Subject: Folding camera quadcopter for next autumn

We supply a large chain of toy and electronics shops and need a beginner's folding camera quadcopter with satellite positioning, 100,000 a year. The chain reopens the price every spring, so this must be a cheap product to make and quick to assemble.

It folds and opens by hand and goes into our existing pouch, 210 x 120 x 90 mm inside. The flying mass should be 230 g. Above 250 g many of our buyers face stricter rules, and the chain asks about that first. One charge should give 23 minutes in the air. On a fresh pack it should lift at least one and a half times its own weight, so that a beginner can climb out of trouble.

The camera must turn from level to straight down from the handset, and propeller shake must not spoil the picture. The craft holds its place by itself, outdoors and over a living-room floor. Lamps show which way it points. It is flown in dry weather only.

Beginners land badly: it should survive a drop of 0.5 m on to a hard floor. The arms must stay open in flight without a lock that someone can forget. The battery comes out without tools, cannot go in the wrong way round, charges from the USB Micro-B lead that we already pack, and must pass UN 38.3 for shipping. Our repair desk wants to change a worn motor with a screwdriver, without opening the body.

We assume the usual shop for this trade: presswork, moulding in plastics and rubber, a tool room, painting and printing, electronics assembly, ultrasonic welding, and outside suppliers for castings, turned and headed parts, springs, motors, cells and packaging.

**Design reasoning**

## What the brief fixes

Flight time sets the power. Two lithium cells of 1,800 mAh hold 7.4 V x 1.8 Ah = 13.3 Wh, so 23 minutes allows just over 34 W on average. The pouch sets the folded shape. The price rules out anything that needs costly electronics for each rotor.

The load cases are 1.2 N of lift at each hub, the motor's reaction on its arm, a hand forcing an arm against its stop, and the 0.5 m drop.

## Large slow propellers, folded in two tiers

| Choice | Taken | Weighed | Why it loses |
|---|---|---|---|
| Rotor | 189 mm, geared 6:1 | 100 mm, direct drive | Ideal hover power goes as 1/diameter. The 16 W at the shafts becomes 31 W before motor losses, and the 34 W is gone. |
| Motor | Brushed, one switch each | Brushless | Runs longer, but each needs a three-phase controller. |
| Folding | Front arms above, rear arms below | All arms in one tier | In 210 mm, two arms in line can be only 82 mm long. Opened at 45 deg, the rotors stand 170 mm apart across the body, less than one propeller. Opened square, the discs reach to 15 mm from the centreline, over the body. |

Two tiers allow arms of 116 mm (front) and 121 mm (rear). Each swings 120 deg. Folded, the craft is 186 mm long, 105 mm wide over the blades and 82 mm high. The front arms need legs of about 47 mm; the rear pods stand on shallow foot caps. The legs fold down behind the rear hinges, so the front arms must open first.

## Rotor drive: what it needs and what it gets

- **Need:** hover takes about 0.009 N m at 4,300 rpm. Full lift at 5,500 rpm takes 0.009 x (5,500/4,300)² = 0.015 N m.
- **Motor:** 8.5 x 20 mm, 46,000 rpm at 7.4 V, so 1.54 mN m per ampere. At the controller's 2 A limit, 9 and 54 teeth give 2 x 1.54 x 6 = 18 mN m before gear losses.
- **Speed:** 2 A through 1 ohm leaves 5.4 V, or 33,600 rpm at the motor and 5,600 at the rotor.
- **Structure:** a glass-filled carrier holds the motor and two 2 x 5 mm bearings, 10.8 mm apart. The headed shaft takes thrust under the lower bearing; a flat drives gear and hub.

The blades swing freely on their pins and are flung out by rotation.

## Arms that hold themselves open

Each root turns on a low ring below and a 6.4 mm hollow journal above. Lift gives 1.2 N x 121 mm = 145 N mm, which the two bearings, about 14 mm apart, take with 10 N each.

A sprung cam engages notches in the root. The notches lie 6 deg beyond each stop, so the teeth rest on a flank and keep pressing the arm home. The spring gives 4.1 N/mm x 3 mm = 12 N. With 1 mm of rise in 15 deg, that is 12 / 0.262 = 46 N mm before friction, against a motor reaction of 18 N mm. There is nothing to lock or forget.

The price is a permanent 12 N spreading the hinge's cheeks. The journal therefore stands 1 mm past its bearing, to stay engaged as they bend. How far the ABS bends and creeps under that load must still be worked out against this 1 mm.

## Keeping shake out of the picture

The rotors turn at 72 to 92 revolutions a second. A rigid bracket would pass that straight to the lens. The camera's yoke instead hangs from the chassis on four hollow silicone dampers, placed round the camera's centre of mass. Estimated sway is 8 to 11 Hz, far below rotor speed. Bounce, at 38 to 48 Hz, is too close to it: at 48 Hz the dampers still pass 1 / ((72/48)² - 1) = 80% of the shake in hover. At 230 g the rotors would hover at 67 revolutions a second, and slightly more than all of it would pass. The bellows must be made softer before release.

A 2 g servo tilts the camera. Even a 12 g camera with its mass 5 mm off the axis would need only 0.6 mN m; the servo is rated at 10 and peaks at 20.

## Pieces, materials and processes

| Pieces | Material | Process |
|---|---|---|
| Top shell, chassis, hull, belly, arms, arm covers, camera housing and yoke | ABS | Injection moulded, painted |
| Visor, hinge bridge and sockets, hub caps, button, battery case and lid | ABS | Injection moulded |
| Motor carrier | PA6-GF30 | Injection moulded; keeps its grip on a hot motor |
| Detent cam, main gear | Acetal | Injection moulded; both run dry |
| Pinion, hub | PA6 | Injection moulded |
| Blades, foot caps | PP | Injection moulded; the caps stay undyed, so that the rear lamps shine through them |
| Lamp lenses | PC | Injection moulded |
| Dampers | Silicone | Pressed in a rubber mould |
| Rotor shaft | Stainless steel 420 | Headed, drilled, hardened, ground |
| Detent spring | Stainless steel 304 | Coiled |
| Flight and lamp boards | FR4 | Etched and assembled |

At 100,000 a year, moulding repays its tools and puts bosses, ribs and clips into the same shot. It asks for draft, thin even walls (mostly 0.9 to 1.2 mm) and edges that lean 3 deg where mould halves shut on each other. Cut gates lie on sunk flats or across gaps where a neighbour is close. The hull needs three slides, two for its side grilles and one for the battery's mouth. One front arm serves both sides. The rear arms are handed by their stop lugs and notches, and need two moulds.

Motors, bearings, servo, camera modules, positioning module, video board, cells, LEDs, connectors and 73 tapping screws are bought.

## Wires and supply

Two motor cores and two lamp cores run along each arm, then up through the hollow journal with a slack loop in the body. The camera's wires pass through its hollow trunnion. The four signal sockets have three, four, five and six ways, so none of their leads fits another's socket.

The current limit keeps each motor within its 2 A arm socket. All four draw 8 A, with about 0.5 A for the rest. The pack's fuse is rated 15 A and its protection board 12 A.

The positioning antenna lies under the top shell. A second camera looks down through the belly.

## Building and servicing it

Drives, arms, camera, belly and battery are built as separate groups. The hull receives its battery contacts and then the chassis. The camera hangs in from below; the front arms go in from above under the hinge bridge. The rear arms go in from below and the belly closes them in. Flight board, visor, button and top shell follow, then the front propellers and the battery.

To change a motor, the repair desk removes five screws under one arm, unplugs the motor there and draws it out downwards. The body stays shut. The motor sits in its sleeve with 0.06 mm of interference, so whether it comes out by hand has to be tried.

## Check against the brief

| Target | Verdict |
|---|---|
| Pouch 210 x 120 x 90 mm | Met: 186 x 105 x 82 mm |
| 230 g, and under 250 g | **Missed:** about 264 g estimated |
| 23 minutes | To be tested, and short as it stands: 13.3 Wh / 34 W = 23.5 minutes, with no reserve to land on |
| Lift 1.5 times weight, fresh pack | To be tested: 4 x 1.1 N / 2.59 N = 1.7 estimated |
| Camera level to straight down | Met for the travel: 90 deg; the handset is a separate design |
| Steady picture | To be tested, once the dampers are softer |
| Holds its place outdoors and indoors | To be tested: both sensors fitted |
| Lamps show direction | Met: two lamps mark the nose, but from behind they are hidden, and four equal pod lamps would not tell front from rear. The front pods therefore shine white and the rear ones red, which makes two versions of the lamp board: the bare board is the same, its LED and resistor differ |
| Arms stay open without a lock | To be tested: 46 N mm before friction against 18 from the motor, but drag and hard braking add to the 18, and the flanks wear |
| 0.5 m drop | To be tested |
| Dry weather | Met: vented, unsealed |
| Battery out by hand, one way round, Micro-B | Met: finger latch, key, socket in the pack |
| UN 38.3 | To be tested |
| Motor change with a screwdriver, body shut | Partly met: five screws and the body stays shut; pulling the motor from its press fit is to be tested |
| 100,000 a year, cheap and quick to assemble | Not costed; 73 screws count against it |

Mass is the main weakness. Cells and motors alone weigh 89 g, and a smaller pack would lose the flight time. So the mouldings must lose 264 - 230 = 34 g, and still fill properly, bear the hinges' 12 N and survive the 0.5 m drop. That is more than 34 / (264 - 89) = 19% of their mass, and whether walls of about 1 mm can spare it is still to be shown. Hover power goes as mass to the power 1.5, so the 34 W would fall to about 28 W, and 23 minutes would leave 13.3 - 28 x 23/60 = 2.6 Wh for landing. Lift also falls as the pack drains, and brushed motors wear. The front propellers run ahead of the lens and 50 mm above it, so the picture's upper corners need checking.

The model that follows still has the heavier mouldings and the stiffer dampers, which must change before release.

design.py (build123d, millimetres) builds the pieces and their assembly, and ends with product, the parts list, where each made piece names the folder of its shop programs. Its other words: bodies: what moves as one, the first standing still; joins: how the copies of a body hold; joints: a tree, each at 0 in the pose drawn; after: joints that move first; holds_by: the pair that keeps a setting, or hand, or load; stops: copies that meet at the end of a range; couples: gears, screws, belts and cables; followers: pushed along until they touch; springs: their two ends; cables: drawn only; order: each copy with the way it comes from, and how far; show: about six seconds of the product at work; comes_out: pulls right out; limbs: a latch, tab or flap that bends as part of its piece; yearly: how many are made in a year; spec: the ratings, loads, sizes and flows of such a product; drives: what moves each axis; tools: tool points with their payload; balances: it walks, flies, swims or balances. Part 1 of 3:

FILE: design.py
"""Folding GPS camera quadcopter, drawn folded. The nose points to -y and the aircraft's left side to +x."""
import math
from functools import cache

from build123d import *


WALL, SKIN, THIN, GAP = 1.0, 1.1, 0.9, 0.15  # walls of small mouldings, of the housings, of arms and ribs, and the gap round an inset cover
DRAFT, RIB_DRAFT, GUIDE_DRAFT, LEAD_IN = 1.0, 0.7, 0.5, 0.3
SHUT_OFF, VESTIGE = 3, 0.5  # the lean of an edge where the mould's halves shut on each other, and how far a cut gate may stand proud
WALL_FILLET, RIB_FILLET = 0.5, 0.3  # inside corners between walls, and at the roots of ribs and bosses

# Tapping screws and their bosses
SMALL, SMALL_PILOT, SMALL_CLEAR, SMALL_BOSS, SMALL_WELL = 1.4, 1.1, 1.6, 3.0, 3.2
LARGE, LARGE_PILOT, LARGE_CLEAR, LARGE_BOSS, LARGE_WELL = 1.7, 1.3, 1.9, 3.4, 3.8
WELL_DEPTH, PILOT_DEPTH = 1.3, 5.6

# Body, from the belly up
BELLY_Z, HULL_Z, DECK_Z, SEAM, TAIL_SEAM = 9.0, 11.3, 43.0, 56.3, 63.5
SEAM_RISE = (-15, SEAM), (9, TAIL_SEAM)
NOSE_Y, NOSE_R, TAIL_Y = -91.6, 78, 89
FLANK_LEAN = 0.05
STATIONS = (0.8, 0.63, 0.47, 0.35, 0.18, 0)  # shares of the half width at which the rows give heights
BACK_ROWS = [  # y, half width, height and softness of the flank's crease, heights from the shoulder to the crown
    (-95, 32.8, 56.4, 1.6, 59.8, 60.8, 58.6, 57.4, 58.0),
    (-87, 33.4, 57.8, 1.8, 62.8, 63.9, 62.2, 61.2, 62.0),
    (-75, 34.3, 60.2, 1.3, 64.8, 68.6, 68.0, 67.8, 68.8),
    (-56, 35.1, 62.4, 1.1, 66.6, 72.6, 73.2, 73.9, 74.8),
    (-37, 35.9, 63.8, 1.1, 68.2, 74.2, 76.0, 77.1, 77.9),
    (-19, 36.4, 64.6, 1.1, 69.0, 74.4, 76.9, 78.1, 78.8),
    (-10, 33.0, 65.2, 1.5, 70.4, 74.8, 77.1, 78.2, 79.0),
    (0, 29.2, 66.2, 1.8, 72.0, 75.5, 77.5, 78.4, 79.0),
    (14, 25.8, 67.8, 1.8, 73.2, 76.3, 77.8, 78.5, 79.0),
    (35, 24.0, 68.4, 1.8, 73.6, 76.5, 78.0, 78.6, 79.0),
    (58, 22.4, 68.4, 1.8, 73.8, 76.6, 78.0, 78.6, 79.0),
    (72, 20.0, 68.4, 1.8, 74.0, 76.6, 77.8, 78.3, 78.6),
    (84, 19.8, 68.2, 1.8, 73.8, 76.0, 77.0, 77.4, 77.6),
    (92, 19.6, 67.4, 1.8, 71.6, 73.2, 73.8, 74.0, 74.2)]
CHIN_ROWS = [
    (-95, 32.8, 55.6, 1.6, 52.6, 52.0, 54.2, 55.4, 55.2),
    (-87, 33.4, 54.2, 2.0, 49.7, 48.9, 50.2, 51.4, 50.8),
    (-76, 34.2, 50.6, 3.0, 45.8, 45.4, 45.8, 46.4, 46.4),
    (-64, 34.8, 47.4, 3.0, 44.0, 43.8, 43.8, 43.8, 43.8),
    (-48, 35.4, 45.2, 1.8, 43.5, 43.5, 43.5, 43.5, 43.5),
    (-16, 36.2, 45.0, 1.6, 43.5, 43.5, 43.5, 43.5, 43.5)]
PANEL_LINE = [(21.5, -18, 6), (16, 22)]  # the fine groove across the back
TUB_HALF, TUB_FRONT = 19.3, -66
TAIL_CORNER = [(TUB_HALF, 83.2, 3), (14, TAIL_Y, 6)]
POCKET_Y, SHELF_Z = (-54, -19.5), 46.8
HULL_FRONT, HULL_HALF, HULL_REAR, HULL_WALL = -46, 19.9, 88.5, 1.2
HULL_PLAN = [(15.2, HULL_FRONT, 4), (15.4, -22, 20), (HULL_HALF, 4, 20), (HULL_HALF, HULL_REAR, 1.5)]
GRILLE_BAYS, GRILLE_SLOT = [(-41, -25.5), (-23.5, -11.5), (-9.5, 2.5), (8.5, 18.5), (25, 39), (41, 54.5)], 2.6  # from y to y in the hull's flanks
GRILLE_ROWS = [14.8 + 3.9 * k for k in range(7)]  # they cool the video board and the pack
BLOCK_X, BLOCK_Y, BLOCK_TOP, RAMP_TOP = 38.8, (65.6, 84.6), 30.6, 40
BLOCK_BLEND, BLOCK_EDGE = 4, 1.2  # where a hinge block runs into the hull, and its rounded upper edges
SHELL_POSTS, POST_TUBE, POST_CUP = [(24, -64), (13.8, -6), (12.5, 82.5)], LARGE_WELL + 2 * WALL, 1.2
CUP_PLAY = (0.5, 0.2, 0.5)  # the middle cups locate the top shell; those at nose and tail leave room for the two mouldings' shrinkage
LEDGE_VENTS, LEDGE_VENT = range(-16, 5, 4), 2.6  # under the top shell's overhang, for the board's air
NOSE_TONGUES, DRIVER_HOLE = (-79, -61), 4.6
DOWELS, DOWEL = [(-9, -42.8), (5.5, 80.4)], 1.8  # locate the chassis on the hull
FRONT_TIE, REAR_TIE, BLOCK_SCREWS = (0, -42.6), (5.5, 84), [(21, 68), (21, 82)]
BRIDGE_SCREWS = [(17, -47), (17, -26)]
DECK_WINDOWS = [(3.5, 14.5, -44.5, -35), (-14.5, 14.5, -39.5, -20.5), (-17.5, 17.5, -18.5, 9), (-17.5, 17.5, 14, 59.5), (-17.5, 17.5, 64.5, 78.4),
                (-8.5, 8.5, 5, 12), (-8.5, 8.5, 61.5, 68)]  # ways for wires and air
ROOF_WINDOWS = [(12.6, -39.5, 15.8, 1.2), (16.8, 8.4, 16.8, 78.4)]  # half width and y of each end
BELLY_VENTS, BELLY_WINDOWS = [(-32, 12), (-5, 14)], [(-15, 15, 9.5, 42.5), (-15, 15, 45.5, 78.5)]  # y and length of each grille; the pack's floor closes the windows
EYE_X, EYE, LENS, LENS_BACK = 22.4, (9.3, 4.8), (4.2, 2.6), 5.6  # nose lamps: place, half axes of dish and lens, and the lens's depth
EYE_RINGS = [((7.3, 4.1), (6.3, 3.5)), ((5.4, 3.2), (4.4, 2.5))]  # outer and inner half axes of the two rings round each lens
LENS_FLANGE, LED_SEAT = (LENS[0] + WALL, LENS[1] + WALL), 3.7
VISOR_SET, VISOR_T, VISOR_TOP = 0.5, 2.6, 62

# Arms and their hinges
FOLD = 120
FRONT_PIVOT, FRONT_LENGTH, FRONT_SPLAY = (27.3, -37, 47.0), 116, 4
REAR_PIVOT, REAR_LENGTH, REAR_DROP = (31.5, 75, 11.5), 121, 6.7
ARM_HALF, ARM_EDGE, ROOT_R, ROOT_H = 7.2, 1.5, 7.5, 8.3
FRONT_TOP, FRONT_KNEES, REAR_KNEES, KNEE_R = 15.7, (21, 59), (13, 70), 30
ARM_SLOTS, ARM_SLOT, SLOT_ROWS = (26.5, 35, 43.5, 52), (5, 1.2), (-2.7, 2.7)  # from the rotor
COVER_SCREWS, COVER_SLOTS, COVER_SLOT = (30, 92), [(17.5, 2), (44, 2.6), (61, 2.6), (78.4, 2.6)], 15  # from the pivot; each slot's place and width, and their length
LEAD_Y, LEAD_Z, LEAD_CLIP, MOTOR_CORE, LAMP_CORE = 4, 3.4, 69.5, 0.8, 0.5  # where the leads lie in an arm, and their cores
ROOT_WALL, ROOT_TAPER, WIRE_WAY = 1.8, (14, 32), (3.8, 2.6)  # the side walls are thicker at the root; width and sill of the leads' way in
FRONT_STOP, LUG_R, LUG_ANGLES, LUG_H = (9.8, 12), 9.5, (112, 156, 165), 6.7  # where the open front arm meets its stop, and the stop lug of a rear root
MOTOR_PLUG, MOTOR_PLUG_AT = (10.5, 4.3, 3.9), (81, -3.6)
RING_BORE, RING_H = 11, 2  # the root's lower bearing
JOURNAL, WIRE_BORE = 6.4, 4.0
CAM_D, CAM_T, KEY_W, KEY_R, KEY_H, KEY_PLAY = 9.4, 1.2, 1.6, 5.6, 4.2, 0.05
KEY_WAY = KEY_R + VESTIGE + 0.1  # the ways clear the gate on a key's tip
TOOTH_H, TOOTH_TIP, TOOTH_RAMP, OVERTRAVEL = 1.0, 8, 15, 6  # height; degrees of the tip, of a flank, and from each stop on to its notch
FRONT_CAM_TURN = 90 - FOLD / 2  # turns the front cams so that one arm serves both sides
SPRING_D, SPRING_WIRE, SPRING_FITTED, SPRING_FREE = 8.4, 0.8, 5.0, 8.0
SOCKET_Z, SOCKET_PLATE, SOCKET_SEATS, SEAT_RIB, SEAT_Y = 8.5, 1.3, (-4.8, 3.7), 1.3, 7.1
SPRING_Z = ROOT_H + TOOTH_H * OVERTRAVEL / TOOTH_RAMP + CAM_T
SOCKET_ROOF = SPRING_Z + SPRING_FITTED
HINGE_GIVE = 1.0  # the journal stands this far past its bearing, and so stays in it when spring and cam bend the hinge's cheeks apart
JOURNAL_TOP = SOCKET_ROOF + WALL + HINGE_GIVE + LEAD_IN

# Pod and drive; heights count from the pod's lower rim
POD_R, POD_WALL_H, POD_H, POD_FLAT_R, POD_HOLE = 15.5, 19.2, 23.4, 6.5, 6
VENT_COUNT, VENT_R, VENT_W = 6, (8.2, 11.6), (1.6, 3.0)
CAP_TAB = 19  # how far the foot cap reaches into the arm
CAP_R, CAP_DEPTH, CAP_WALL, CAP_VENTS = 12.8, 4.8, 0.8, (6, 18, 30)
FLOOR_VENTS, FLOOR_VENT = (-1.6, 1.4, 4.4), (9, 2)
LEG_TOP, LEG_FOOT = (6.8, 13.8, 10, 4.6), (8.4, 13.2, 5.6, 3.8)  # from x to x, and the half width at each
POD_SCREW_R, POD_SCREW_ANGLES, LEDGE_R, TAB_LEDGE = 10.3, (60, -60, -120), 13.2, 17.5
CUP_D, CUP_H = 5, 2.4  # the carrier's pilots round the pod's bosses
MODULE, GEAR_TEETH, PINION_TEETH, SHIFT, BACKLASH = 0.3, 54, 9, 0.4, 0.06
CENTRES = MODULE * (GEAR_TEETH + PINION_TEETH) / 2
MOTOR_D, MOTOR_L, MOTOR_SHAFT, MOTOR_FACE = 8.5, 20, 1.0, 17.0  # 8520 coreless motor
PINION_Z, PINION_W, GEAR_Z, GEAR_W = 17.7, 2.7, 18.0, 2.1
MOTOR_GRIP, MOTOR_TUBE, MOTOR_LAND = MOTOR_D - 0.06, 14, 7
SHAFT_D, SHAFT_Z, SHAFT_HEAD, SHAFT_PLAY, SHAFT_FLAT, CROSS_HOLE = 2.0, (2.5, 31.8), 2.9, 0.02, 0.75, 1.3
BEARING_D, BEARING_W, BEARING_Z = 5, 2.5, (3.2, 14.0)  # MR52ZZ
FLANGE_Z, LAMP_AT, LAMP_SCREW, LAMP_BOARD = 4.0, (-0.4, 8.2), (-5.5, 8.2), (11, 5.6, 0.8)
HUB_Z, HUB_PLATE, HUB_GAP, HUB_CAP, HUB_HALF, BLADE_PIVOT, BLADE_PIN = 25.4, 2.2, 4.4, 2.6, 4.0, 8.4, 3.4
BLADE_Z, CAP_BOSS = HUB_Z + HUB_PLATE + HUB_GAP / 2, (6, 0.4)
LOCK, LOCK_POST = 1.2, 3.2  # the hub's cross screw and the half width of the post that it bears on
BLADE_ROWS = [  # radius from the pivot, trailing edge, leading edge, pitch, thickness, rise
    (2.6, -2.5, 2.5, 0, 2.8, 0), (8, -3.8, 3.6, 9, 2.1, 0), (15, -8.2, 6.2, 17, 1.4, 0.3), (25, -11.4, 7.6, 17, 1.1, 0.8),
    (42, -9.4, 7.2, 15, 1.0, 1.3), (62, -6.6, 5.8, 13, 0.95, 1.9), (78, -4.2, 4.2, 12, 0.9, 2.3), (86, -3, 0.6, 12, 0.85, 2.5)]
AEROFOIL = [(0.03, 0.6), (0.12, 0.9), (0.3, 1), (0.55, 0.9), (0.8, 0.55), (1, 0)]  # shares of the chord from the nose, and of the thickness there
CAMBER, BLADE_EDGE, BLADE_BEVEL = 0.035, 0.3, 0.9  # the trailing edge, and the width of the bevel that leads to it
BLADE_TAIL = 0.75  # ahead of that bevel the section stays as thick as PP needs to fill
FRONT_STOW, REAR_STOW = (2.6, 4.4), (1.2, 5.6)  # how far the outer and the inner blade lean toward each other
BLADES_MEET, BLADE_SWING = 8.9, (218.3, 221.2)  # the lean at which they touch, and the swing at which each meets the hub's screw

# Camera
TILT_AT, TILT = (0, -66, 26.5), 90
HEAD_HALF, HEAD_R, HEAD_FACE, HEAD_BACK_R, HEAD_EDGE = 11.2, 10.6, 12.7, 8, 0.9
HEAD_SCREWS, MODULE_SCREW = [(-7.2, 6.2), (7.2, -6.8)], 6.3
MODULE_BACK, TRUNNION = 4.6, 5.0
SERVO, SERVO_FRONT, SERVO_END, SPLINE = (14, 6.2, 13.2), 10, 4, 3.0  # 2 g servo
SPLINE_END = SERVO_FRONT + 4.5
CHEEK_X, NECK_X, RING_X, BOSS_X, RING_R, BOSS_R = 11.5, 15.0, 16.2, 20.5, 10.7, 8.2
YOKE_BACK, YOKE_TOP = 16.5, 15.4  # from the tilt axis
YOKE_SCREWS = [(13.7, 4), (13.7, 9.4)]
DAMPERS, CAMERA_WIRES, YOKE_SLOT = [(4, -67.5), (4, -59)], (-12.4, -56.5), (5.8, 3.1)  # the dampers stand round the camera's centre of mass; the slot passes a JST SH plug
DAMPER_D, DAMPER_WALL, DAMPER_SEAT, DAMPER_NECK, DAMPER_TAIL = 7, 0.5, 5, 2.2, 8  # its seat is in the yoke and its neck in the chassis's dome
DAMPER_GAP, DAMPER_CROWN, DAMPER_COLLAR, DAMPER_WAIST = 6.2, 2, 0.6, 1.6  # from seat to neck; heights of the bellows and of the collar at each end of the waist; its diameter
DOME_Z, DOME_WALL, DOME_PLAY = TILT_AT[2] + YOKE_TOP + DAMPER_GAP, SKIN, 1  # the roof from which the dampers hang, its wall, and the room round their bellows
DOME_SLOTS, YOKE_WINDOW = [(15.8, 3.8), (16.3, 3.2)], (9, 11, 11.2)  # lighten the roof between the dampers, and the yoke behind them (half width, y and z)

# Battery, boards and button
PACK_HALF, PACK_Y, PACK_Z, PACK_WALL = 18, (8, 94.5), (11.5, 34.5), THIN
GRIP_RIBS, GRIP_HIGH, PACK_KEY, PACK_GUIDES = (89.5, 91.3, 93.1), 0.7, (10.5, 1.2), (20, 56)  # the key's x and its width and height
BULKHEAD_Y, BULKHEAD_GAP, CELL_PAD = 20, 8.5, (8, 1.5, 18)
CELL, CELL_Y, CELL_Z = (32, 60, 9.2), 52, 13.9
LATCH_HALF, LATCH_T, LATCH_ROOT, LATCH_TIP, LATCH_SWING, LATCH_PAD_Z, BARB, BARB_PLAY = 7, 1.4, 73, 92.2, 4.6, 7.6, 1.0, 0.35
TAPE, TAPE_AT = (6, 58, CELL_Z - PACK_Z[0] - PACK_WALL), (LATCH_HALF + 3.1, CELL_Y + 1)  # it also covers the slits beside the latch
FUSE, FUSE_AT = (2.7, 6.1, 2.7), (7, 14)
PLUG_X, PLUG_Z, PLUG_PITCH, USB_X = 5, 30.6, 5, -9
CONTACT_SCREWS = [(PLUG_X - 9, 4), (PLUG_X + 9, 4)]
BOARD_Z, BOARD_T, BOARD_HALF, BOARD_Y, BOARD_TONGUE = 58.7, 0.8, 14.5, (8, 84), (8.5, 77.5)
BOARD_TOP = BOARD_Z + BOARD_T
BOARD_SCREWS = [(11.3, 11.5), (11.3, 62)]
ARM_SOCKETS, POWER_SOCKET = [(11.2, 21), (11.2, 71.5)], (0, 12)
SIGNAL_SOCKETS = {"gps": (11, 32.5), "lamps": (11, 42.5), "video": (-11, 32.5), "servo": (-11, 42.5)}
SOCKET_WAYS = {"servo": 3, "video": 4, "lamps": 5, "gps": 6}  # JST SH; each lead fits its own socket only
PACK_VOLTS, MOTOR_AMPS = 7.4, 2  # the controller holds each motor's current to this limit
AERIAL_PAD, LAMP_PADS = (-2.4, 75.5), [(-2.1, 1.3), (-2.1, -1.3)]
BUTTON_D, BUTTON_TRAVEL, BUTTON_PLAY, BUTTON_STEM = 5, 0.25, 0.1, 1.25
SWITCH_REACH = 1.25  # of the plunger beyond the body, as on a PTS645Vx39
ARM_SOCKET, SIGNAL_SOCKET, PLUG_RISE = (9.9, 4.5, 6), (2, 2.9, 4.3), 2  # length (of a JST SH, beside its ways of 1 mm), width and height of a socket, and what its plug adds
XT30, XT30_PLUG, XT30_CUP = (10.2, 5.2, 7.7), 4.4, 2.6
GPS_AT, GPS_SCREWS = (0, -37, 60), [(10.5, -47.5), (-10.5, -26.5)]
VIDEO_AT, VIDEO_SCREWS = (0, -20, 21), [(8.5, -35), (-8.5, -5)]
FLOW_AT = (0, -20, 17)


# ---------------------------------------------------------------- sketches and drafted features
def outline(points, z=0.0, grow=0.0):
    """A closed outline through corners (x, y) or (x, y, radius), anticlockwise, moved outward by grow."""
    corners, edges, ends = [Vector(p[0], p[1], z) for p in points], [], []
    for k, p in enumerate(points):
        a, b = (corners[k] - corners[k - 1]).normalized(), (corners[(k + 1) % len(points)] - corners[k]).normalized()
        turn = math.atan2(a.cross(b).Z, a.dot(b))
        out = (Vector(a.Y, -a.X) + Vector(b.Y, -b.X)).normalized()
        tip, side = corners[k] + out * (grow / math.cos(turn / 2)), math.copysign(1, turn)
        r = max(p[2] + side * grow, 0.1) if len(p) > 2 and p[2] else 0
        leg = r * abs(math.tan(turn / 2))
        ends.append((tip - a * leg, tip - out * (side * r * (1 / math.cos(turn / 2) - 1)), tip + b * leg, r))
    for k, (start, middle, end, r) in enumerate(ends):
        edges += [Edge.make_three_point_arc(start, middle, end)] if r else []
        edges.append(Edge.make_line(end, ends[(k + 1) % len(ends)][0]))
    return Wire(edges)


def rect(x0, x1, y0, y1, r=0):
    (x0, x1), (y0, y1) = sorted((x0, x1)), sorted((y0, y1))
    return [(x0, y0, r), (x1, y0, r), (x1, y1, r), (x0, y1, r)]


def flipped(points):
    return [(-p[0], *p[1:]) for p in reversed(points)]


def both(half):
    """The whole outline from its +x half."""
    return half + flipped(half)


def slab(points, z0, z1, draft=DRAFT, grow=0.0, on=Plane.XY):
    """An outline raised from z0 to z1; it narrows toward z1 by the draft."""
    less = abs(z1 - z0) * math.tan(math.radians(draft))
    return Solid.make_loft([outline(points, z0, grow), outline(points, z1, grow - less)], ruled=True).transform_shape(on.reverse_transform)


def peg(d, z0, z1, at=(0, 0), draft=RIB_DRAFT, on=Plane.XY):
    """A round boss or hole of diameter d at z0; it narrows toward z1 by the draft."""
    base = Plane(on.from_local_coords((at[0], at[1], z0)), on.x_dir, on.z_dir * math.copysign(1, z1 - z0))
    h = abs(z1 - z0)
    return Solid.make_cone(d / 2, d / 2 - h * math.tan(math.radians(draft)), h, base) if draft else Solid.make_cylinder(d / 2, h, base)


def turned(profile, at=(0, 0, 0), on=Plane.XY, start=0):
    """A profile of corners (r, z) or (r, z, radius), revolved."""
    solid = Solid.revolve(Face(outline(profile)).rotate(Axis.X, 90).rotate(Axis.Z, start), 360, Axis.Z).translate(at)
    return solid.transform_shape(on.reverse_transform)


def across(profile, half=100):
    """A side profile of corners (y, z), carried across the aircraft."""
    return slab(profile, -half, half, 0, on=Plane.YZ)


def polar(r, angle, about=(0, 0)):
    return about[0] + r * math.cos(math.radians(angle)), about[1] + r * math.sin(math.radians(angle))


def sides(*spots):
    return [(s * x, y) for x, y in spots for s in (1, -1)]


def pair(solid):
    return [solid, solid.mirror(Plane.YZ)]


def even(rows, count):
    """Rows at even steps of their first figure, on curves that pass through the given ones and never overshoot them."""
    steps = [b[0] - a[0] for a, b in zip(rows, rows[1:])]
    rates = [[(v - u) / h for u, v in zip(a, b)] for a, b, h in zip(rows, rows[1:], steps)]
    slopes = [rates[0], *([2 * p * q / (p + q) if p * q > 0 else 0 for p, q in zip(a, b)] for a, b in zip(rates, rates[1:])), rates[-1]]
    for i in range(count):
        s, k = i * sum(steps) / (count - 1), 0
        while k < len(steps) - 1 and s > steps[k]:
            s, k = s - steps[k], k + 1
        t, h = s / steps[k], steps[k]
        yield [(1 + 2 * t) * (1 - t) ** 2 * a + t * (1 - t) ** 2 * h * p + t * t * (3 - 2 * t) * b + t * t * (t - 1) * h * q
               for a, b, p, q in zip(rows[k], rows[k + 1], slopes[k], slopes[k + 1])]


def ribs_of(rows, count, up, wall):
    """The guide points of each body section, moved inward by wall; up is 1 for the top shell and -1 for the chin."""
    base, net = SEAM - up * 2, []
    for y, w, crease, soft, *heights in even(rows, count):
        lean = abs(crease - base) * FLANK_LEAN
        half = [(w, base), (w - lean / 2, (base + crease - up * soft) / 2), (w - lean - soft / 6, crease - up * soft / 2),
                (w - lean - soft * 1.2, crease + up * soft * 0.6), *zip((f * w for f in STATIONS), [*heights, heights[-1]])]
        net.append([Vector(x, y, z) for x, z in half + [(-x, z) for x, z in half[-2::-1]]])
    for i, row in enumerate(net):
        points = []
        for j, p in enumerate(row):
            around = (row[min(j + 1, len(row) - 1)] - row[max(j - 1, 0)])
            along = net[min(i + 1, len(net) - 1)][j] - net[max(i - 1, 0)][j]
            normal = around.cross(along).normalized() * up
            flat = Vector(normal.X, 0, normal.Z)
            q = p + flat * (wall / flat.length ** 2)
            points.append(Vector(q.X, q.Y, base - up * wall if j in (0, len(row) - 1) else q.Z))
        yield points


def arch(guide):
    """A smooth section that follows its guide points, closed by a straight base."""
    through = [guide[0], *((a + b * 4 + c) / 6 for a, b, c in zip(guide, guide[1:], guide[2:])), guide[-1]]
    curve = Edge.make_spline(through, [guide[1] - guide[0], guide[-1] - guide[-2]], parameters=list(range(len(through))), scale=False)
    return Wire([curve, Edge.make_line(through[-1], through[0])])


@cache
def back(wall=0.0):
    """The body above the seam, or the room inside a wall."""
    return Solid.make_loft([arch(g) for g in ribs_of(BACK_ROWS, 28, 1, wall)])


@cache
def chin(wall=0.0):
    """The nose below the seam, or the room inside a wall."""
    return Solid.make_loft([arch(g) for g in ribs_of(CHIN_ROWS, 9, -1, wall)])


def under_seam(lift=0.0):
    """All that lies below the seam between top shell and chassis."""
    (y0, z0), (y1, z1) = SEAM_RISE
    return across([(-130, -30), (130, -30), (130, z1 + lift), (y1, z1 + lift, 20), (y0, z0 + lift, 20), (-130, z0 + lift)])


def behind_nose(inset=0.0, up=1):
    """All that lies behind the bowed face of the nose."""
    return peg(2 * (NOSE_R - inset), SEAM - up * 3, SEAM + up * 30, (0, NOSE_Y + NOSE_R), 1.5)


def screw_boss(at, z0, z1, d=SMALL_BOSS):
    """A boss that is d across at its free end z0 and stands on a wall at z1."""
    return peg(d, z0, z1, at, -RIB_DRAFT)


def pilot(at, z0, z1, d=SMALL_PILOT, on=Plane.XY):
    return peg(d, z0, z1, at, 0, on)


def lead_in(d, z, way, at=(0, 0)):
    """The chamfer at the mouth z of a bore that runs along way."""
    return peg(d + 2 * LEAD_IN + 0.2, z - way * 0.1, z + way * (LEAD_IN + 0.1), at, 45)


def pin(d, z0, z1, at=(0, 0)):
    """An upright pin, d across at its foot, with a chamfered tip."""
    r = d / 2 - (z1 - z0) * math.tan(math.radians(RIB_DRAFT))
    return turned([(0, z0), (d / 2, z0), (r, z1 - LEAD_IN), (r - LEAD_IN, z1), (0, z1)], (*at, 0))


def rib(a, b, z0, z1, thick=THIN):
    """A straight rib from a to b in the plan; it is thick at its free edge z0 and stands on a wall at z1."""
    run = Vector(*b) - Vector(*a)
    return slab(rect(0, run.length, -thick / 2, thick / 2), z0, z1, -RIB_DRAFT, on=Plane((*a, 0), run, (0, 0, 1)))


def tapered_pilot(at, z, way):
    """The cored hole of a large screw, from the face z along way."""
    return peg(LARGE_PILOT + 0.1, z, z + way * PILOT_DEPTH, at, DRAFT)


def screw_well(at, z0, seat, way=1, well=SMALL_WELL, clear=SMALL_CLEAR, on=Plane.XY):
    """The hole of a sunk screw: the head's well from z0 to its seat, and the clearance hole beyond."""
    return [peg(well, seat, z0, at, -RIB_DRAFT, on), peg(clear, seat - way * 0.1, seat + way * 1.5, at, 0, on)]


def inside_corners(solid):
    """The edges along which two faces meet in a sharp inside corner."""
    met = {}
    for face in solid.faces():
        for edge in face.edges():
            met.setdefault(edge, []).append((face.normal_at(edge @ 0.5), edge % 0.5))
    return ShapeList(edge for edge, m in met.items() if len(m) == 2 and m[0][0].cross(m[1][0]).dot(m[0][1]) < -0.3)


def rounded(room, end):
    """A room whose floor (end 0) or roof (end -1) runs into its walls with a fillet."""
    return room.fillet(WALL_FILLET, room.faces().sort_by(Axis.Z)[end].edges())


def add_rooted(builder, features, radius=RIB_FILLET):
    """Adds ribs or bosses, and rounds their roots; the fillets run out at a rib's free edge."""
    add(features)
    joint = builder.edges(Select.NEW)
    fillet([edge for edge in inside_corners(builder.part) if edge in joint and edge.length > 1.5], radius)


def slot(at, length, width, z0, z1, along_x=True):
    a, b = (length / 2, width / 2) if along_x else (width / 2, length / 2)
    return slab(rect(at[0] - a, at[0] + a, at[1] - b, at[1] + b, width * 0.45), z0, z1, 0)


# ---------------------------------------------------------------- body
HULL_TIES, BELLY_SCREWS = [FRONT_TIE, *sides(REAR_TIE)], [FRONT_TIE, *sides(*BLOCK_SCREWS)]


def tail_end(grow=0.0, front=-40):
    """The plan that cuts the top shell off at the tail."""
    (x0, y0, _), (x1, y1, r) = TAIL_CORNER
    plan = both([(50, front), (50, y0 + (50 - x0) * (y0 - y1) / (x0 - x1)), (x1, y1, r)])
    return slab(plan, 50, 90, grow=grow + (TAIL_SEAM - 50) * math.tan(math.radians(DRAFT)))


def back_room(wall):
    return back(wall) & tail_end(-wall - GAP, -110)


POST_TOPS = (SEAM + 3, TAIL_SEAM, TAIL_SEAM)


def make_top_shell():
    posts = [(spot, z) for at, z in zip(SHELL_POSTS, POST_TOPS) for spot in sides(at)]
    line = both(PANEL_LINE)
    with BuildPart() as shell:
        add(back())
        add(behind_nose().fuse(tail_end()), mode=Mode.INTERSECT)
        add(back_room(SKIN), mode=Mode.SUBTRACT)
        add(under_seam(), mode=Mode.SUBTRACT)
        groove = slab(line, 70, 85, 0, 0.25) - slab(line, 69, 86, 0, -0.25) - slab(rect(-40, 40, 15, 40), 60, 90, 0)
        add(groove - back(0.2), mode=Mode.SUBTRACT)
        for at, z in posts:
            add(screw_boss(at, z, 85, LARGE_BOSS) & back(WALL / 2))
        add([peg(LARGE_PILOT + 0.1, z, z + 13, at) & back(SKIN + GAP) for at, z in posts], mode=Mode.SUBTRACT)
        add(button_hole(), mode=Mode.SUBTRACT)
    return shell.part


def button_hole():
    return peg(BUTTON_D + 0.4, -TAIL_Y - 3, -TAIL_Y + 3, (0, TAIL_SEAM), 0, Plane.XZ)


def tub_plan(front):
    return both([(TUB_HALF, front, 3), *TAIL_CORNER])


def tub_room(wall=SKIN):
    return rounded(slab(tub_plan(TUB_FRONT), DECK_Z + wall, 70, -0.6, -wall - 0.24), 0)


def pocket_vents():
    """The openings behind the front arms' roots, between the bridge's bosses."""
    (_, y0), (_, y1) = BRIDGE_SCREWS
    return pair(slab(rect(TUB_HALF - 2, TUB_HALF + 1, y0 + 2.6, y1 - 2.6), SHELF_Z, 60, -DRAFT))


def chin_room(wall=SKIN):
    return chin(wall) & slab(rect(-50, 50, -110, POCKET_Y[0] - wall), SHELF_Z - 7, 70, DRAFT, 0.12)


def pocket_end(z):
    """Where the chin and the pockets end at that height; the mould's halves shut on this face."""
    return POCKET_Y[1] + (z - SHELF_Z) * math.tan(math.radians(SHUT_OFF))


def arm_pockets(radius=WALL_FILLET):
    lean = lambda z: POCKET_Y[0] + (SEAM - 2 - z) * math.tan(math.radians(SHUT_OFF))  # the front wall's edge is a shut-off too
    side = across([(lean(SHELF_Z), SHELF_Z), (pocket_end(SHELF_Z), SHELF_Z), (pocket_end(66), 66), (lean(66), 66)])
    pocket = (side & slab(rect(TUB_HALF + 0.1, 60, -70, 0), SHELF_Z, 66, -0.6)).solid()
    corner = pocket.vertices().sort_by_distance((0, -70, 0))[0]
    return pair(pocket.fillet(radius, [edge for edge in pocket.edges() if corner in edge.vertices()]) if radius else pocket)


def under_ledge():
    """The air beside the tub and under its ledge."""
    air = (under_seam() & slab(rect(TUB_HALF, 60, -30, 80), TAIL_SEAM, 40, -0.6)).solid()
    return pair(air.fillet(WALL_FILLET, [edge for edge in air.edges() if edge.center().X < TUB_HALF + 1 and edge.bounding_box().min.Z > SEAM - 1]))


def hinge_ring(at, floor, land):
    """The low ring on which an arm's root turns, with the land that carries it."""
    r = RING_BORE / 2 - 0.1
    return turned([(r - WALL, floor - 0.5), (r + 1.4, floor - 0.5), (r + 1.4, land), (r, land), (r, land + RING_H - 0.3), (r - 0.3, land + RING_H),
                   (r - WALL, land + RING_H)], (*at[:2], 0))


def beside_arm(pivot, heading, along, side, reach=0.0):
    """A point in the plan on the flank of the left arm that points along heading."""
    return polar(side * (ARM_HALF + reach), heading + 90, polar(along, heading, pivot))


def post_ears():
    """What is left of the deck under the middle pair of posts."""
    (x, y), r = SHELL_POSTS[1], LARGE_WELL / 2 + 1.6
    return pair(slab(rect(x - r, TUB_HALF + r, y - r, y + r, r - 0.1), DECK_Z - 2, DECK_Z + 3, 0))


def round_dampers(play):
    """The plan that lies round the four dampers' bellows."""
    ((x, y0), (_, y1)), r = DAMPERS, DAMPER_D / 2 + play
    return rect(-x - r, x + r, y0 - r, y1 + r, r)


def dome(wall=0.0):
    """The recess in the chin in which the camera's dampers hang; with wall, its outside."""
    recess = slab(round_dampers(DOME_PLAY), DOME_Z + wall, DECK_Z - 1, -DRAFT, wall)
    return recess.fillet(WALL_FILLET + wall, recess.faces().sort_by(Axis.Z)[-1].edges())


def round_dome(room):
    """What the dome leaves of a room; it runs into the floor with a fillet."""
    rest = (room - dome(DOME_WALL)).solid()
    return rest.fillet(RIB_FILLET, new_edges(room, dome(DOME_WALL), combined=rest))


def make_chassis():
    front, rear = POCKET_Y
    bridge_z = FRONT_PIVOT[2] + SOCKET_Z
    folded, opened = 90 - FRONT_SPLAY, 90 - FRONT_SPLAY - FOLD
    posts = [(spot, z) for at, z in zip(SHELL_POSTS, POST_TOPS) for spot in sides(at)]
    with BuildPart() as chassis:
        add(chin())
        add(behind_nose(up=-1), mode=Mode.INTERSECT)
        add(across([(-110, 30), (pocket_end(30), 30), (pocket_end(SEAM), SEAM), (-110, SEAM)]), mode=Mode.INTERSECT)
        add(slab(rect(-TUB_HALF + 0.05, TUB_HALF - 0.05, TUB_FRONT, front, 3), DECK_Z + 4, DECK_Z))
        add(slab(tub_plan(front - 5), TAIL_SEAM, DECK_Z, 0.6) & under_seam())
        add(arm_pockets(), mode=Mode.SUBTRACT)
        add(slab(rect(-30, 30, front + 0.2, rear + 0.4), bridge_z, 70, 0), mode=Mode.SUBTRACT)
        # the ledge that closes the top shell's overhang
        add((back(SKIN + GAP) & under_seam(SKIN) & slab(rect(-50, 50, rear + 0.6, 66), 50, 70, 0)).cut(*under_ledge()))
        add(round_dome(chin_room()), mode=Mode.SUBTRACT)
        add(round_dome(tub_room()), mode=Mode.SUBTRACT)
        add(dome(), mode=Mode.SUBTRACT)
        add(pair(rounded(slab(rect(TUB_HALF + 0.3, 32.4, front + 0.8, rear - 1.4, 2), SHELF_Z - 1.2, 40, -DRAFT), -1)), mode=Mode.SUBTRACT)  # cores the shelves
        add(pair(hinge_ring(FRONT_PIVOT, SHELF_Z, FRONT_PIVOT[2])))
        # the stop of the open arm, and the rib that carries its force on to the shell's post
        a, b = (beside_arm(FRONT_PIVOT, opened, s, -1) for s in FRONT_STOP)
        add_rooted(chassis, pair(slab([(a[0] - 2.6, front - 0.5), (b[0] - 1.6, front - 0.5), b, a], SHELF_Z - 0.5, SHELF_Z + 7, RIB_DRAFT, 0.01)),
                   FRONT_PIVOT[2] - SHELF_Z)
        x, y = SHELL_POSTS[0]
        add_rooted(chassis, pair(slab([(x - 0.8, y), (x + 0.8, y), (b[0] - 2.4, front - 0.6), (b[0] - 4, front - 0.6)], SHELF_Z + 7, 40, -RIB_DRAFT) & chin(WALL / 2)))
        a, b = (beside_arm(FRONT_PIVOT, folded, s, 1) for s in (14, 15.6))
        add(pair(slab([(TUB_HALF - 0.3, a[1]), a, b, (TUB_HALF - 0.3, b[1])], SHELF_Z - 0.5, SHELF_Z + 5)))  # stop of the folded arm
        # bosses, posts and the visor's ribs
        add_rooted(chassis, [screw_boss(at, bridge_z, DECK_Z + 0.5, LARGE_BOSS) for at in sides(*BRIDGE_SCREWS)], SKIN / 4)
        add_rooted(chassis, [screw_boss(at, z + POST_CUP, 40, POST_TUBE) & chin(WALL / 2).fuse(slab(rect(-40, 40, -80, -50), 55, 70, 0)) for at, z in posts[:2]])
        add_rooted(chassis, [screw_boss(at, z + POST_CUP, DECK_Z + 0.5, POST_TUBE) for at, z in posts[2:]]
                   + [screw_boss(at, BOARD_Z, DECK_Z + 0.5) for at in sides(*BOARD_SCREWS)])
        x, y = SHELL_POSTS[1]
        add(pair(rib((x + LARGE_WELL / 2 + 0.7, y), (TUB_HALF - 0.8, y), SEAM - 4, DECK_Z + 0.5, SKIN)))
        # tongues that lap the seam in the nose, as the ledge does further back; their sloping tops lead the top shell on
        slope = slab([(28, 40), (40, 40), (40, SEAM - 3), (31.5, SEAM + 2.2), (28, SEAM + 2.2)], 50, 90, 0, on=Plane.XZ)
        for y in NOSE_TONGUES:
            tongue = rib((30.5, y), (40, y), SEAM + 2, 44, HULL_WALL) & slope
            add(pair((tongue & chin(WALL / 2) & under_seam()).fuse((tongue & back(SKIN + 0.1)) - under_seam())))
        add_rooted(chassis, slab(rect(-0.65, 0.65, BOARD_Y[1] - 2, TAIL_Y - 0.8), BOARD_Z, DECK_Z + 0.5, -RIB_DRAFT))  # bears the board under its switch
        ribs = slab(rect(7.5, 8.5, NOSE_Y, NOSE_Y + 9), SEAM + 1.5, 45, -RIB_DRAFT) & peg(2 * (NOSE_R - VISOR_SET - VISOR_T - 0.05), 44, 60,
                                                                                          (0, NOSE_Y + NOSE_R), 0.5)
        add(pair(ribs & chin(WALL / 2)))
        holes = [tapered_pilot(at, bridge_z, -1) for at in sides(*BRIDGE_SCREWS)]
        holes += [pilot(at, BOARD_Z, BOARD_Z - 6) for at in sides(*BOARD_SCREWS)]
        for (at, z), play in zip(posts, (play for play in CUP_PLAY for _ in range(2))):
            holes += screw_well(at, 40, z - WALL, 1, LARGE_WELL, max(LARGE_CLEAR, LARGE + play))
            holes += [screw_boss(at, z, z + POST_CUP + 0.1, LARGE_BOSS + play), lead_in(LARGE_BOSS + play, z + POST_CUP, -1, at)]
        holes += [pilot(at, DECK_Z - 1, DECK_Z + 2, LARGE_CLEAR) for at in HULL_TIES] + [pilot(at, DECK_Z - 1, DECK_Z + 2, DOWEL + 0.1) for at in DOWELS]
        holes += [h for at in sides(*DAMPERS) for h in (pilot(at, DOME_Z - 1, DOME_Z + 2, DAMPER_NECK), lead_in(DAMPER_NECK, DOME_Z, 1, at))]
        middle = (0, sum(y for _, y in DAMPERS) / 2)
        holes += [slot(middle, *size, DOME_Z - 1, DOME_Z + 2, along_x) for size, along_x in zip(DOME_SLOTS, (True, False))]
        holes += [*pair(slot(CAMERA_WIRES, 8, 4.4, DECK_Z - 1, DECK_Z + 3, False)), button_hole(), *pocket_vents()]
        holes += [slab(rect(*w, 2), DECK_Z - 1, DECK_Z + 2, 0).cut(*post_ears()) for w in DECK_WINDOWS]
        holes += [vent for y in LEDGE_VENTS for vent in pair(slab(rect(TUB_HALF + 1.2, height_at(BACK_ROWS, y) - 3, y - LEDGE_VENT / 2, y + LEDGE_VENT / 2, 1), 50, 70, 0))]
        add(holes, mode=Mode.SUBTRACT)
    return chassis.part


def visor_band(front, depth):
    axis = (0, NOSE_Y + NOSE_R)
    return peg(2 * (NOSE_R - front), 40, 72, axis, 0) - peg(2 * (NOSE_R - front - depth), 39, 73, axis, 0) - slab(rect(-90, 90, -70, 90), 30, 80, 0)


EYE_TURN = math.degrees(math.asin(EYE_X / NOSE_R))
EYE_Y = NOSE_Y + NOSE_R - math.sqrt((NOSE_R - VISOR_SET) ** 2 - EYE_X ** 2)


def oval(half, depth, lean=0.0):
    """An ellipse about the y axis at that depth; it leans with the face of the nose."""
    t = math.radians(lean)
    return Wire([Edge.make_ellipse(half[0] / math.cos(t), half[1], Plane((0, depth, 0), (math.cos(t), math.sin(t), 0), (-math.sin(t), math.cos(t), 0)))])


def oval_step(a, y0, b, y1, lean=EYE_TURN):
    return Solid.make_loft([oval(a, y0, lean), oval(b, y1, lean)], ruled=True)


def lens_seat():
    """The collar behind the visor on which a lens's flange stops."""
    return Solid.make_loft([oval([r + 0.1 for r in LENS_FLANGE], 2, EYE_TURN), oval(LENS_FLANGE, LENS_BACK - WALL)], ruled=True)


def make_visor():
    eye, inside = (EYE_X, EYE_Y, SEAM), SKIN + 0.1
    with BuildPart() as visor:
        add((back(inside) & visor_band(VISOR_SET, VISOR_T)) - under_seam())
        add(chin(inside) & visor_band(VISOR_SET, VISOR_T) & under_seam())
        add(pair(oval_step((EYE[0] + 0.5, EYE[1] + 0.1), -0.3, (EYE[0] - 1.4, EYE[1] - 0.4), 1.4).translate(eye)), mode=Mode.SUBTRACT)
        for outer, inner in EYE_RINGS:
            ring = oval_step((outer[0] + 0.1, outer[1] + 0.05), 1.6, (outer[0] - 0.2, outer[1] - 0.05), 0.7) - oval_step((inner[0] - 0.1, inner[1] - 0.05),
                                                                                                                         1.7, (inner[0] + 0.2, inner[1]
                                                                                                                               + 0.05), 0.6)
            add(pair(ring.translate(eye)))
        add(pair(lens_seat().translate(eye)))
        add(pair(oval_step(LENS, -4, LENS, 8, 0).translate(eye)), mode=Mode.SUBTRACT)
        add(slab(rect(-40, 40, NOSE_Y, -70), VISOR_TOP, 70, 0), mode=Mode.SUBTRACT)  # a flat that sinks the gate clear of the top shell
    return visor.part


def make_nose_lens():
    grip = (LENS[0] - 0.1, LENS[1] - 0.1)
    with BuildPart() as lens:
        add(Solid.make_loft([oval((2.2, 1.2), 0.2, EYE_TURN), oval((3.5, 2.1), 0.5, EYE_TURN), oval(grip, 1.0, EYE_TURN)], ruled=True))
        add(Solid.make_loft([oval(grip, 1.0, EYE_TURN), oval((grip[0] + 0.05, grip[1] + 0.05), LENS_BACK - WALL)], ruled=True))
        add(oval_step(LENS_FLANGE, LENS_BACK - WALL, LENS_FLANGE, LENS_BACK, 0))
        add(peg(3.1, -LENS_BACK, -LENS_BACK + LED_SEAT, draft=0, on=Plane.XZ), mode=Mode.SUBTRACT)  # seat of the 3 mm LED
    return lens.part


def block_roof(wall):
    """All that lies under the ramp of the left hinge block."""
    return slab([(16, 0), (45, 0), (45, BLOCK_TOP), (33, BLOCK_TOP + 0.4, 8), (HULL_HALF - 1.9, RAMP_TOP + 1.3), (16, RAMP_TOP + 1.3)], -100, 0, 0, -wall, Plane.XZ)


def block_solid(wall):
    """The hinge block on the left of the tail; with wall, the room inside."""
    z, ramp = REAR_PIVOT[2] + SOCKET_Z, block_roof(wall)
    if wall:
        (_, a), (_, b), x = *BLOCK_SCREWS, HULL_HALF - wall
        plan = [(14, a - wall), (x, a - wall), (x, BLOCK_Y[0]), (BLOCK_X, BLOCK_Y[0], 2.2), (BLOCK_X, BLOCK_Y[1], 2.2), (x, BLOCK_Y[1]), (x, b + wall),
                (14, b + wall)]
        room = (slab(plan, z - 10, 45, grow=0.17 - wall) & ramp).solid()
        return room.fillet(WALL_FILLET, [e for e in room.edges() if e.bounding_box().min.Z > z and e.center().X > BLOCK_X - 2])
    (y0, y1), x = BLOCK_Y, HULL_HALF - 0.4
    plan = [(17, y0 - BLOCK_BLEND - 1), (x, y0 - BLOCK_BLEND - 1), (x, y0, BLOCK_BLEND), (BLOCK_X, y0, 2.2), (BLOCK_X, y1, 2.2), (17, y1)]
    solid = (slab(plan, z, 45) & ramp).solid()
    rim = [e for e in solid.edges() if e.bounding_box().min.Z > BLOCK_TOP - 0.1 and e.center().X > x - 0.6 and e.center().Y > y0 - BLOCK_BLEND - 0.6
           and e.bounding_box().size.Y < 15 and (e @ 0 - e @ 1).cross(Vector(0, 0, 1)).length > 0.5]
    return solid.fillet(BLOCK_EDGE, rim)


def hull_room(wall=HULL_WALL):
    return rounded(slab(both([*HULL_PLAN[:-1], (HULL_HALF, HULL_REAR, 2.5)]), HULL_Z - 1, DECK_Z - wall, grow=-wall + 0.01), -1)


def battery_mouth():
    (x, key), top = PACK_KEY, PACK_Z[1] + 0.3
    notch = slab(rect(x - key / 2 - 0.4, x + key / 2 + 0.4, HULL_REAR - 3, HULL_REAR + 6), top + key, top - 1, -DRAFT)  # lets in the pack's key
    return slab(rect(-PACK_HALF - 0.2, PACK_HALF + 0.2, HULL_REAR - 3, HULL_REAR + 6), top, HULL_Z - 1, -RIB_DRAFT).fuse(notch)


def socket_tongues(play=0.0):
    """The ends of the four ribs that enter the edge of a rear hinge's socket, from the hinge's axis; with play, their notches."""
    return [slab(rect(x - SEAT_RIB / 2, x + SEAT_RIB / 2, s * SEAT_Y, s * 9), SOCKET_Z - play, SOCKET_Z + SOCKET_PLATE + 0.1, 0, play)
            for x in SOCKET_SEATS for s in (1, -1)]


def grille():
    """The slots in the hull's left flank; a slide forms them."""
    return [slab(rect(y0, y1, z - GRILLE_SLOT / 2, z + GRILLE_SLOT / 2, 1), 13, 24, 0, on=Plane.YZ) - hull_room() for y0, y1 in GRILLE_BAYS for z in GRILLE_ROWS]


def make_hull():
    roof, socket_top = DECK_Z - HULL_WALL, REAR_PIVOT[2] + SOCKET_Z + SOCKET_PLATE
    (x, y), wall_x, plug_y = REAR_PIVOT[:2], HULL_HALF - 0.8, CONTACT_SCREWS[0][1]
    with BuildPart() as hull:
        add(slab(both(HULL_PLAN), HULL_Z, DECK_Z))
        add(pair(block_solid(0)))
        add([hull_room(), *pair(block_solid(HULL_WALL)), battery_mouth()], mode=Mode.SUBTRACT)
        # bosses, the sockets' seats and the battery's guides
        add([b for at in BLOCK_SCREWS for b in pair(peg(LARGE_BOSS, HULL_Z, 45, at, -GUIDE_DRAFT) & block_roof(WALL / 2))])
        post = rect(-LARGE_BOSS / 2, LARGE_BOSS / 2, HULL_FRONT - 3, FRONT_TIE[1] + LARGE_BOSS / 2, 1.6)
        add_rooted(hull, slab(post, HULL_Z, roof + 0.5, -GUIDE_DRAFT) & hull_room(HULL_WALL / 2))
        add_rooted(hull, [screw_boss(at, PACK_Z[1] + 0.3, roof + 0.5, LARGE_BOSS) for at in sides(REAR_TIE)])
        add_rooted(hull, rib((-wall_x, plug_y), (wall_x, plug_y), PLUG_Z + 3.2, roof + 0.5, HULL_WALL) & hull_room(HULL_WALL / 2))  # ties the contacts' bosses to both walls
        add([screw_boss(at, PLUG_Z + 3, roof + 0.5, LARGE_BOSS) for at in CONTACT_SCREWS])
        seats = [rib((x + dx, y + s * 6), (x + dx, y + s * 9), socket_top, 40, SEAT_RIB) & block_solid(WALL / 2) for dx in SOCKET_SEATS for s in (1, -1)]
        add([s for seat in seats + [t.translate(REAR_PIVOT) for t in socket_tongues()] for s in pair(seat)])
        for v in PACK_GUIDES:  # they hold the pack down, and centre it before it reaches the contacts
            wedge = [(PACK_HALF + 0.15, v - 0.6), (wall_x, v - 0.6), (wall_x, v + 4), (wall_x - 0.3, v + 4), (PACK_HALF + 0.15, v + 0.5)]
            add(pair(rib((17, v), (wall_x, v), PACK_Z[1] + 0.3, roof + 0.5, HULL_WALL).fuse(slab(wedge, PLUG_Z, roof + 0.5, -GUIDE_DRAFT))))
        add(pair(rib((15, PACK_Y[0] - 0.75), (wall_x, PACK_Y[0] - 0.75), PLUG_Z, roof + 0.5, HULL_WALL)))  # the pack's forward stops
        add([pin(DOWEL, DECK_Z, DECK_Z + SKIN + 0.6, at) for at in DOWELS])
        holes = [tapered_pilot(at, HULL_Z, 1) for at in BELLY_SCREWS]
        holes += [tapered_pilot(at, DECK_Z, -1) for at in HULL_TIES]
        holes += [tapered_pilot(at, PLUG_Z + 3, 1) for at in CONTACT_SCREWS]
        holes += [pilot(at, roof - 1, DECK_Z + 1, DRIVER_HOLE) for at in sides(*SHELL_POSTS[1:])]
        holes += [slab(both([(x0, y0, 2), (x1, y1, 2)]), roof - 1, DECK_Z + 1, 0) for x0, y0, x1, y1 in ROOF_WINDOWS]
        add(holes, mode=Mode.SUBTRACT)
        add(rib(polar(LARGE_BOSS / 2 - 0.6, 135, CONTACT_SCREWS[0]), (0.4 - wall_x, PACK_GUIDES[0] - 4), PACK_Z[1] + 2, DECK_Z, HULL_WALL))  # takes the pack's push on the inner boss
        add([s for vent in grille() for s in pair(vent)], mode=Mode.SUBTRACT)
    return hull.part


def belly_room(wall=WALL):
    return slab(both(HULL_PLAN), BELLY_Z + wall, HULL_Z + 1, -DRAFT, -wall - 0.03)


def foot(wall):
    r = 5.8 - 1.5 * wall
    return turned([(0, 5 + wall), (5 - wall, 5 + wall, 2.2 - wall), (r, BELLY_Z + 0.5), (r + 0.1 * wall, BELLY_Z + 0.6 + 6 * wall),
                   (0, BELLY_Z + 0.6 + 6 * wall)], (*REAR_PIVOT[:2], 0))

def make_belly_cover():
    floor, (y0, y1) = BELLY_Z + WALL, BLOCK_Y
    with BuildPart() as belly:
        add(slab(both(HULL_PLAN), HULL_Z, BELLY_Z))
        add(pair(slab([(19, y0 - 0.9), (BLOCK_X, y0 + 1, 4), (BLOCK_X, y1 + 0.4, 3), (19, y1 + 0.7)], HULL_Z, BELLY_Z)))  # lower cheeks of the rear hinges
        add([*pair(foot(0)), *pair(hinge_ring(REAR_PIVOT, HULL_Z, REAR_PIVOT[2]))])
        add([belly_room(), *pair(foot(WALL))], mode=Mode.SUBTRACT)
        # stops of the rear arms, and the walls that hide the battery behind them
        flank, (a, b) = REAR_PIVOT[0] - ARM_HALF, (polar(r, FOLD - 90 + LUG_ANGLES[-1], REAR_PIVOT) for r in (ROOT_R + 0.2, LUG_R + 0.2))
        add(pair(slab(rect(19.5, flank + 0.05, 59.9, y0 + 0.5), HULL_Z, BELLY_Z)))
        stop = [(HULL_HALF + 0.2, 60), (flank, 60), (flank, 61.6), (flank - 0.1, 62), (flank - 0.1, 71), a, b, (b[0], 70.4), (flank - 1.3, 69.6),
                (flank - 1.3, 61.6), (HULL_HALF + 0.2, 61.6)]
        add(pair(slab(stop, HULL_Z, REAR_PIVOT[2] + LUG_H - 0.7, RIB_DRAFT)))
        add(pair(slab(rect(18.7, 19.9, 70.4, 79.6), floor - 0.5, REAR_PIVOT[2] + ROOT_H, RIB_DRAFT)))
        # tongues that hold the hull's walls apart in a hand's grip; further back the battery does
        plan, inside = both(HULL_PLAN), HULL_WALL + 0.1
        lip = slab(plan, floor - 0.5, HULL_Z, 0, 0.2 - WALL).fuse(slab(plan, HULL_Z, HULL_Z + 1.6, 0, -inside)) - slab(plan, BELLY_Z, HULL_Z + 2, 0,
                                                                                                                       -inside - 1.2)
        add([tongue for y in (-32, -14) for tongue in pair(lip & slab(rect(0, 30, y - 2, y + 2), BELLY_Z, HULL_Z + 2))])
        # rails of the battery, whose catch is the rear rim; bosses of the video board and the downward camera
        add(pair(slab(rect(15.6, 16.6, PACK_Y[0], HULL_REAR - 0.5), floor - 0.5, PACK_Z[0])))
        flow_screws = sides((MODULE_SCREW, FLOW_AT[1]))
        add([screw_boss(at, VIDEO_AT[2], floor - 0.5) for at in VIDEO_SCREWS] + [screw_boss(at, FLOW_AT[2] - 1, floor - 0.5) for at in flow_screws])
        add([peg(LARGE_WELL + 1.8, floor - 0.5, HULL_Z, at) for at in BELLY_SCREWS])
        holes = [pilot(at, VIDEO_AT[2], VIDEO_AT[2] - 6) for at in VIDEO_SCREWS] + [pilot(at, FLOW_AT[2] - 1, floor + 1) for at in flow_screws]
        holes += [h for at in BELLY_SCREWS for h in (peg(LARGE_WELL, HULL_Z - WALL, BELLY_Z - 1, at, -DRAFT), pilot(at, BELLY_Z, HULL_Z + 0.1, LARGE_CLEAR))]
        holes += [pilot(at, BELLY_Z - 1, floor + 1, DRIVER_HOLE) for at in sides(*SHELL_POSTS[1:])] + [pilot(FLOW_AT[:2], BELLY_Z - 1, floor + 1, 8)]
        holes += [slot((x, y), length, 2.4, BELLY_Z - 1, floor + 1, False) for y, length in BELLY_VENTS for x in (-5.1, -1.7, 1.7, 5.1)]
        holes += [slab(rect(*w, 3), BELLY_Z - 1, floor + 1, 0) for w in BELLY_WINDOWS]
        add(holes, mode=Mode.SUBTRACT)
    return belly.part


def make_power_button():
    r, (a, b, c) = BUTTON_D / 2, (BUTTON_STEM + z for z in (0, 1.05, 3.4))
    with BuildPart() as button:
        add(turned([(0, 0), (1.2, 0), (1.2, a), (r + 1, a), (r + 1, b), (r, b), (r - 0.04, c, 0.5), (0, c)]))
    return button.part


# ---------------------------------------------------------------- hinges
def lobes(top, height, turn):
    """Two opposite teeth that hang from top, or the notches that take them; their flanks rise evenly with the angle."""
    plans = [outline([polar(2.5, -half), polar(5.5, -half), polar(5.5, half), polar(2.5, half)], z)
             for half, z in ((TOOTH_TIP / 2 + TOOTH_RAMP * height / TOOTH_H, top), (TOOTH_TIP / 2, top - height))]
    return [Solid.make_loft(plans, ruled=True).rotate(Axis.Z, turn + k * 180) for k in (0, 1)]


def notches(front):
    """The notches in a left arm's root. Each lies beyond its stop, so that the teeth stay on a flank and press the arm home."""
    tooth, hand = (90 + FRONT_CAM_TURN, -1) if front else (90, 1)
    track = peg(CAM_D + 0.2, 0, 20, draft=0) - peg(JOURNAL + 0.1, 0, 20, draft=0)
    return [n & track for turn in (tooth + hand * OVERTRAVEL, tooth - hand * (FOLD + OVERTRAVEL)) for n in lobes(ROOT_H + 0.1, TOOTH_H + 0.1, turn)]


def make_detent_cam():
    """It is the same turned half round, and its keys are tall enough to be in their ways while the spring is still free."""
    key, tip = rect(SPRING_D / 2 + 0.25, KEY_R, -KEY_W / 2, KEY_W / 2, 0.2), KEY_H - 0.8
    with BuildPart() as cam:
        add(peg(CAM_D, 0, CAM_T))
        add(pair(slab(key, 0, tip, GUIDE_DRAFT).fuse(slab(key, tip, KEY_H, 12, -0.03))))
        add([t & peg(CAM_D - 0.1, -2, 1, draft=0) for t in lobes(0, TOOTH_H, 90)])
        add(peg(JOURNAL + 0.3, -2, 2, draft=0), mode=Mode.SUBTRACT)
    return cam.part


def make_detent_spring():
    with BuildPart() as spring:
        Cylinder(SPRING_D / 2, SPRING_FITTED, align=(Align.CENTER, Align.CENTER, Align.MIN))
        Hole(SPRING_D / 2 - SPRING_WIRE)
    return spring.part


def sleeve(place=Location()):
    """The cup that guides a journal, its cam and its spring: what is added, and what is cut."""
    z, key, top = SOCKET_Z, KEY_W / 2 + KEY_PLAY, SOCKET_ROOF - 0.8
    body = [peg(CAM_D + 0.3 + 2 * WALL, z + 0.5, SOCKET_ROOF + WALL), slab(rect(-KEY_WAY - WALL, KEY_WAY + WALL, -key - WALL, key + WALL, 1), z + 0.5, top + WALL)]
    room = [peg(CAM_D + 0.3, z - 0.2, SOCKET_ROOF), slab(rect(-KEY_WAY, KEY_WAY, -key, key), z - 0.2, top, GUIDE_DRAFT),
            peg(JOURNAL, z, JOURNAL_TOP, draft=0), lead_in(CAM_D + 0.3, z, 1), lead_in(JOURNAL, SOCKET_ROOF, 1)]
    return [s.moved(place) for s in body], [s.moved(place) for s in room]


def front_place(side):
    return Location((side * FRONT_PIVOT[0], *FRONT_PIVOT[1:]), (0, 0, 90 - side * FRONT_SPLAY))


def rear_place(side):
    return Location((side * REAR_PIVOT[0], *REAR_PIVOT[1:]), (0, 0, -90))


def front_cam_place(side):
    return front_place(side) * Rot(0, 0, side * FRONT_CAM_TURN)


def make_hinge_bridge():
    z, (front, rear), y = FRONT_PIVOT[2] + SOCKET_Z, POCKET_Y, FRONT_PIVOT[1]
    (x, y0), (_, y1) = BRIDGE_SCREWS
    deep, high = z - SPRING_FREE + SPRING_FITTED - 0.5, GPS_AT[2] - 0.3
    with BuildPart() as bridge:
        add(slab(both([(33.7, front + 0.5, 1), (34.7, rear - 0.3, 1)]), z, z + THIN))
        add([screw_boss(at, GPS_AT[2], z + 0.5) for at in GPS_SCREWS])
        # ribs that carry the springs' push to the screws, and half collars that find the chassis's bosses before the springs press
        top = FRONT_PIVOT[2] + SOCKET_ROOF + WALL
        sag = slab(both([(24, deep), (24, top), (21, top), (13, high)]), 0, 60, 0, on=Plane.XZ)  # they dip under the GPS module
        add([rib((-half, y + dy), (half, y + dy), edge, z + 0.5) & sag for dy in (-3, 3) for half, edge in ((23, top), (x + 0.7, deep))])
        add([c for at in BRIDGE_SCREWS for c in pair(peg(LARGE_BOSS + 2.3, z + 0.5, deep, at) & slab(rect(0, x + 0.5, front, rear), z + 0.5, deep - 1))])
        bodies, rooms = zip(*(sleeve(front_cam_place(side)) for side in (1, -1)))
        add([*bodies[0], *bodies[1]])
        fillet(inside_corners(bridge.part), RIB_FILLET)
        add(pair(rib((x + 2.6, y0), (x + 2.6, y1), high, z + 0.5)))
        fillet(inside_corners(bridge.part), THIN / 4)
        add([*rooms[0], *rooms[1]], mode=Mode.SUBTRACT)
        add([h for at in sides(*BRIDGE_SCREWS) for h in (screw_boss(at, z, deep - 0.1, LARGE_BOSS + 0.1), lead_in(LARGE_BOSS + 0.2, deep, 1, at))], mode=Mode.SUBTRACT)
        add([pilot(at, z - 1, z + 2, LARGE_CLEAR) for at in sides(*BRIDGE_SCREWS)] + [pilot(at, z - 1, GPS_AT[2]) for at in GPS_SCREWS], mode=Mode.SUBTRACT)
        add([w for v in (front + 2, y1 - 2.5) for w in pair(slab(rect(x + 4, 32.2, v, v + 7, 1.5), z - 1, z + 2, 0))], mode=Mode.SUBTRACT)
        add([slab(rect(*w, 1.5), z - 1, z + 2, 0) for w in ((-13.6, 7.8, -60, -41.2), (-7.8, 13.6, -32.8, -10), (-18, 18, -39.1, -34.9))], mode=Mode.SUBTRACT)
    return bridge.part
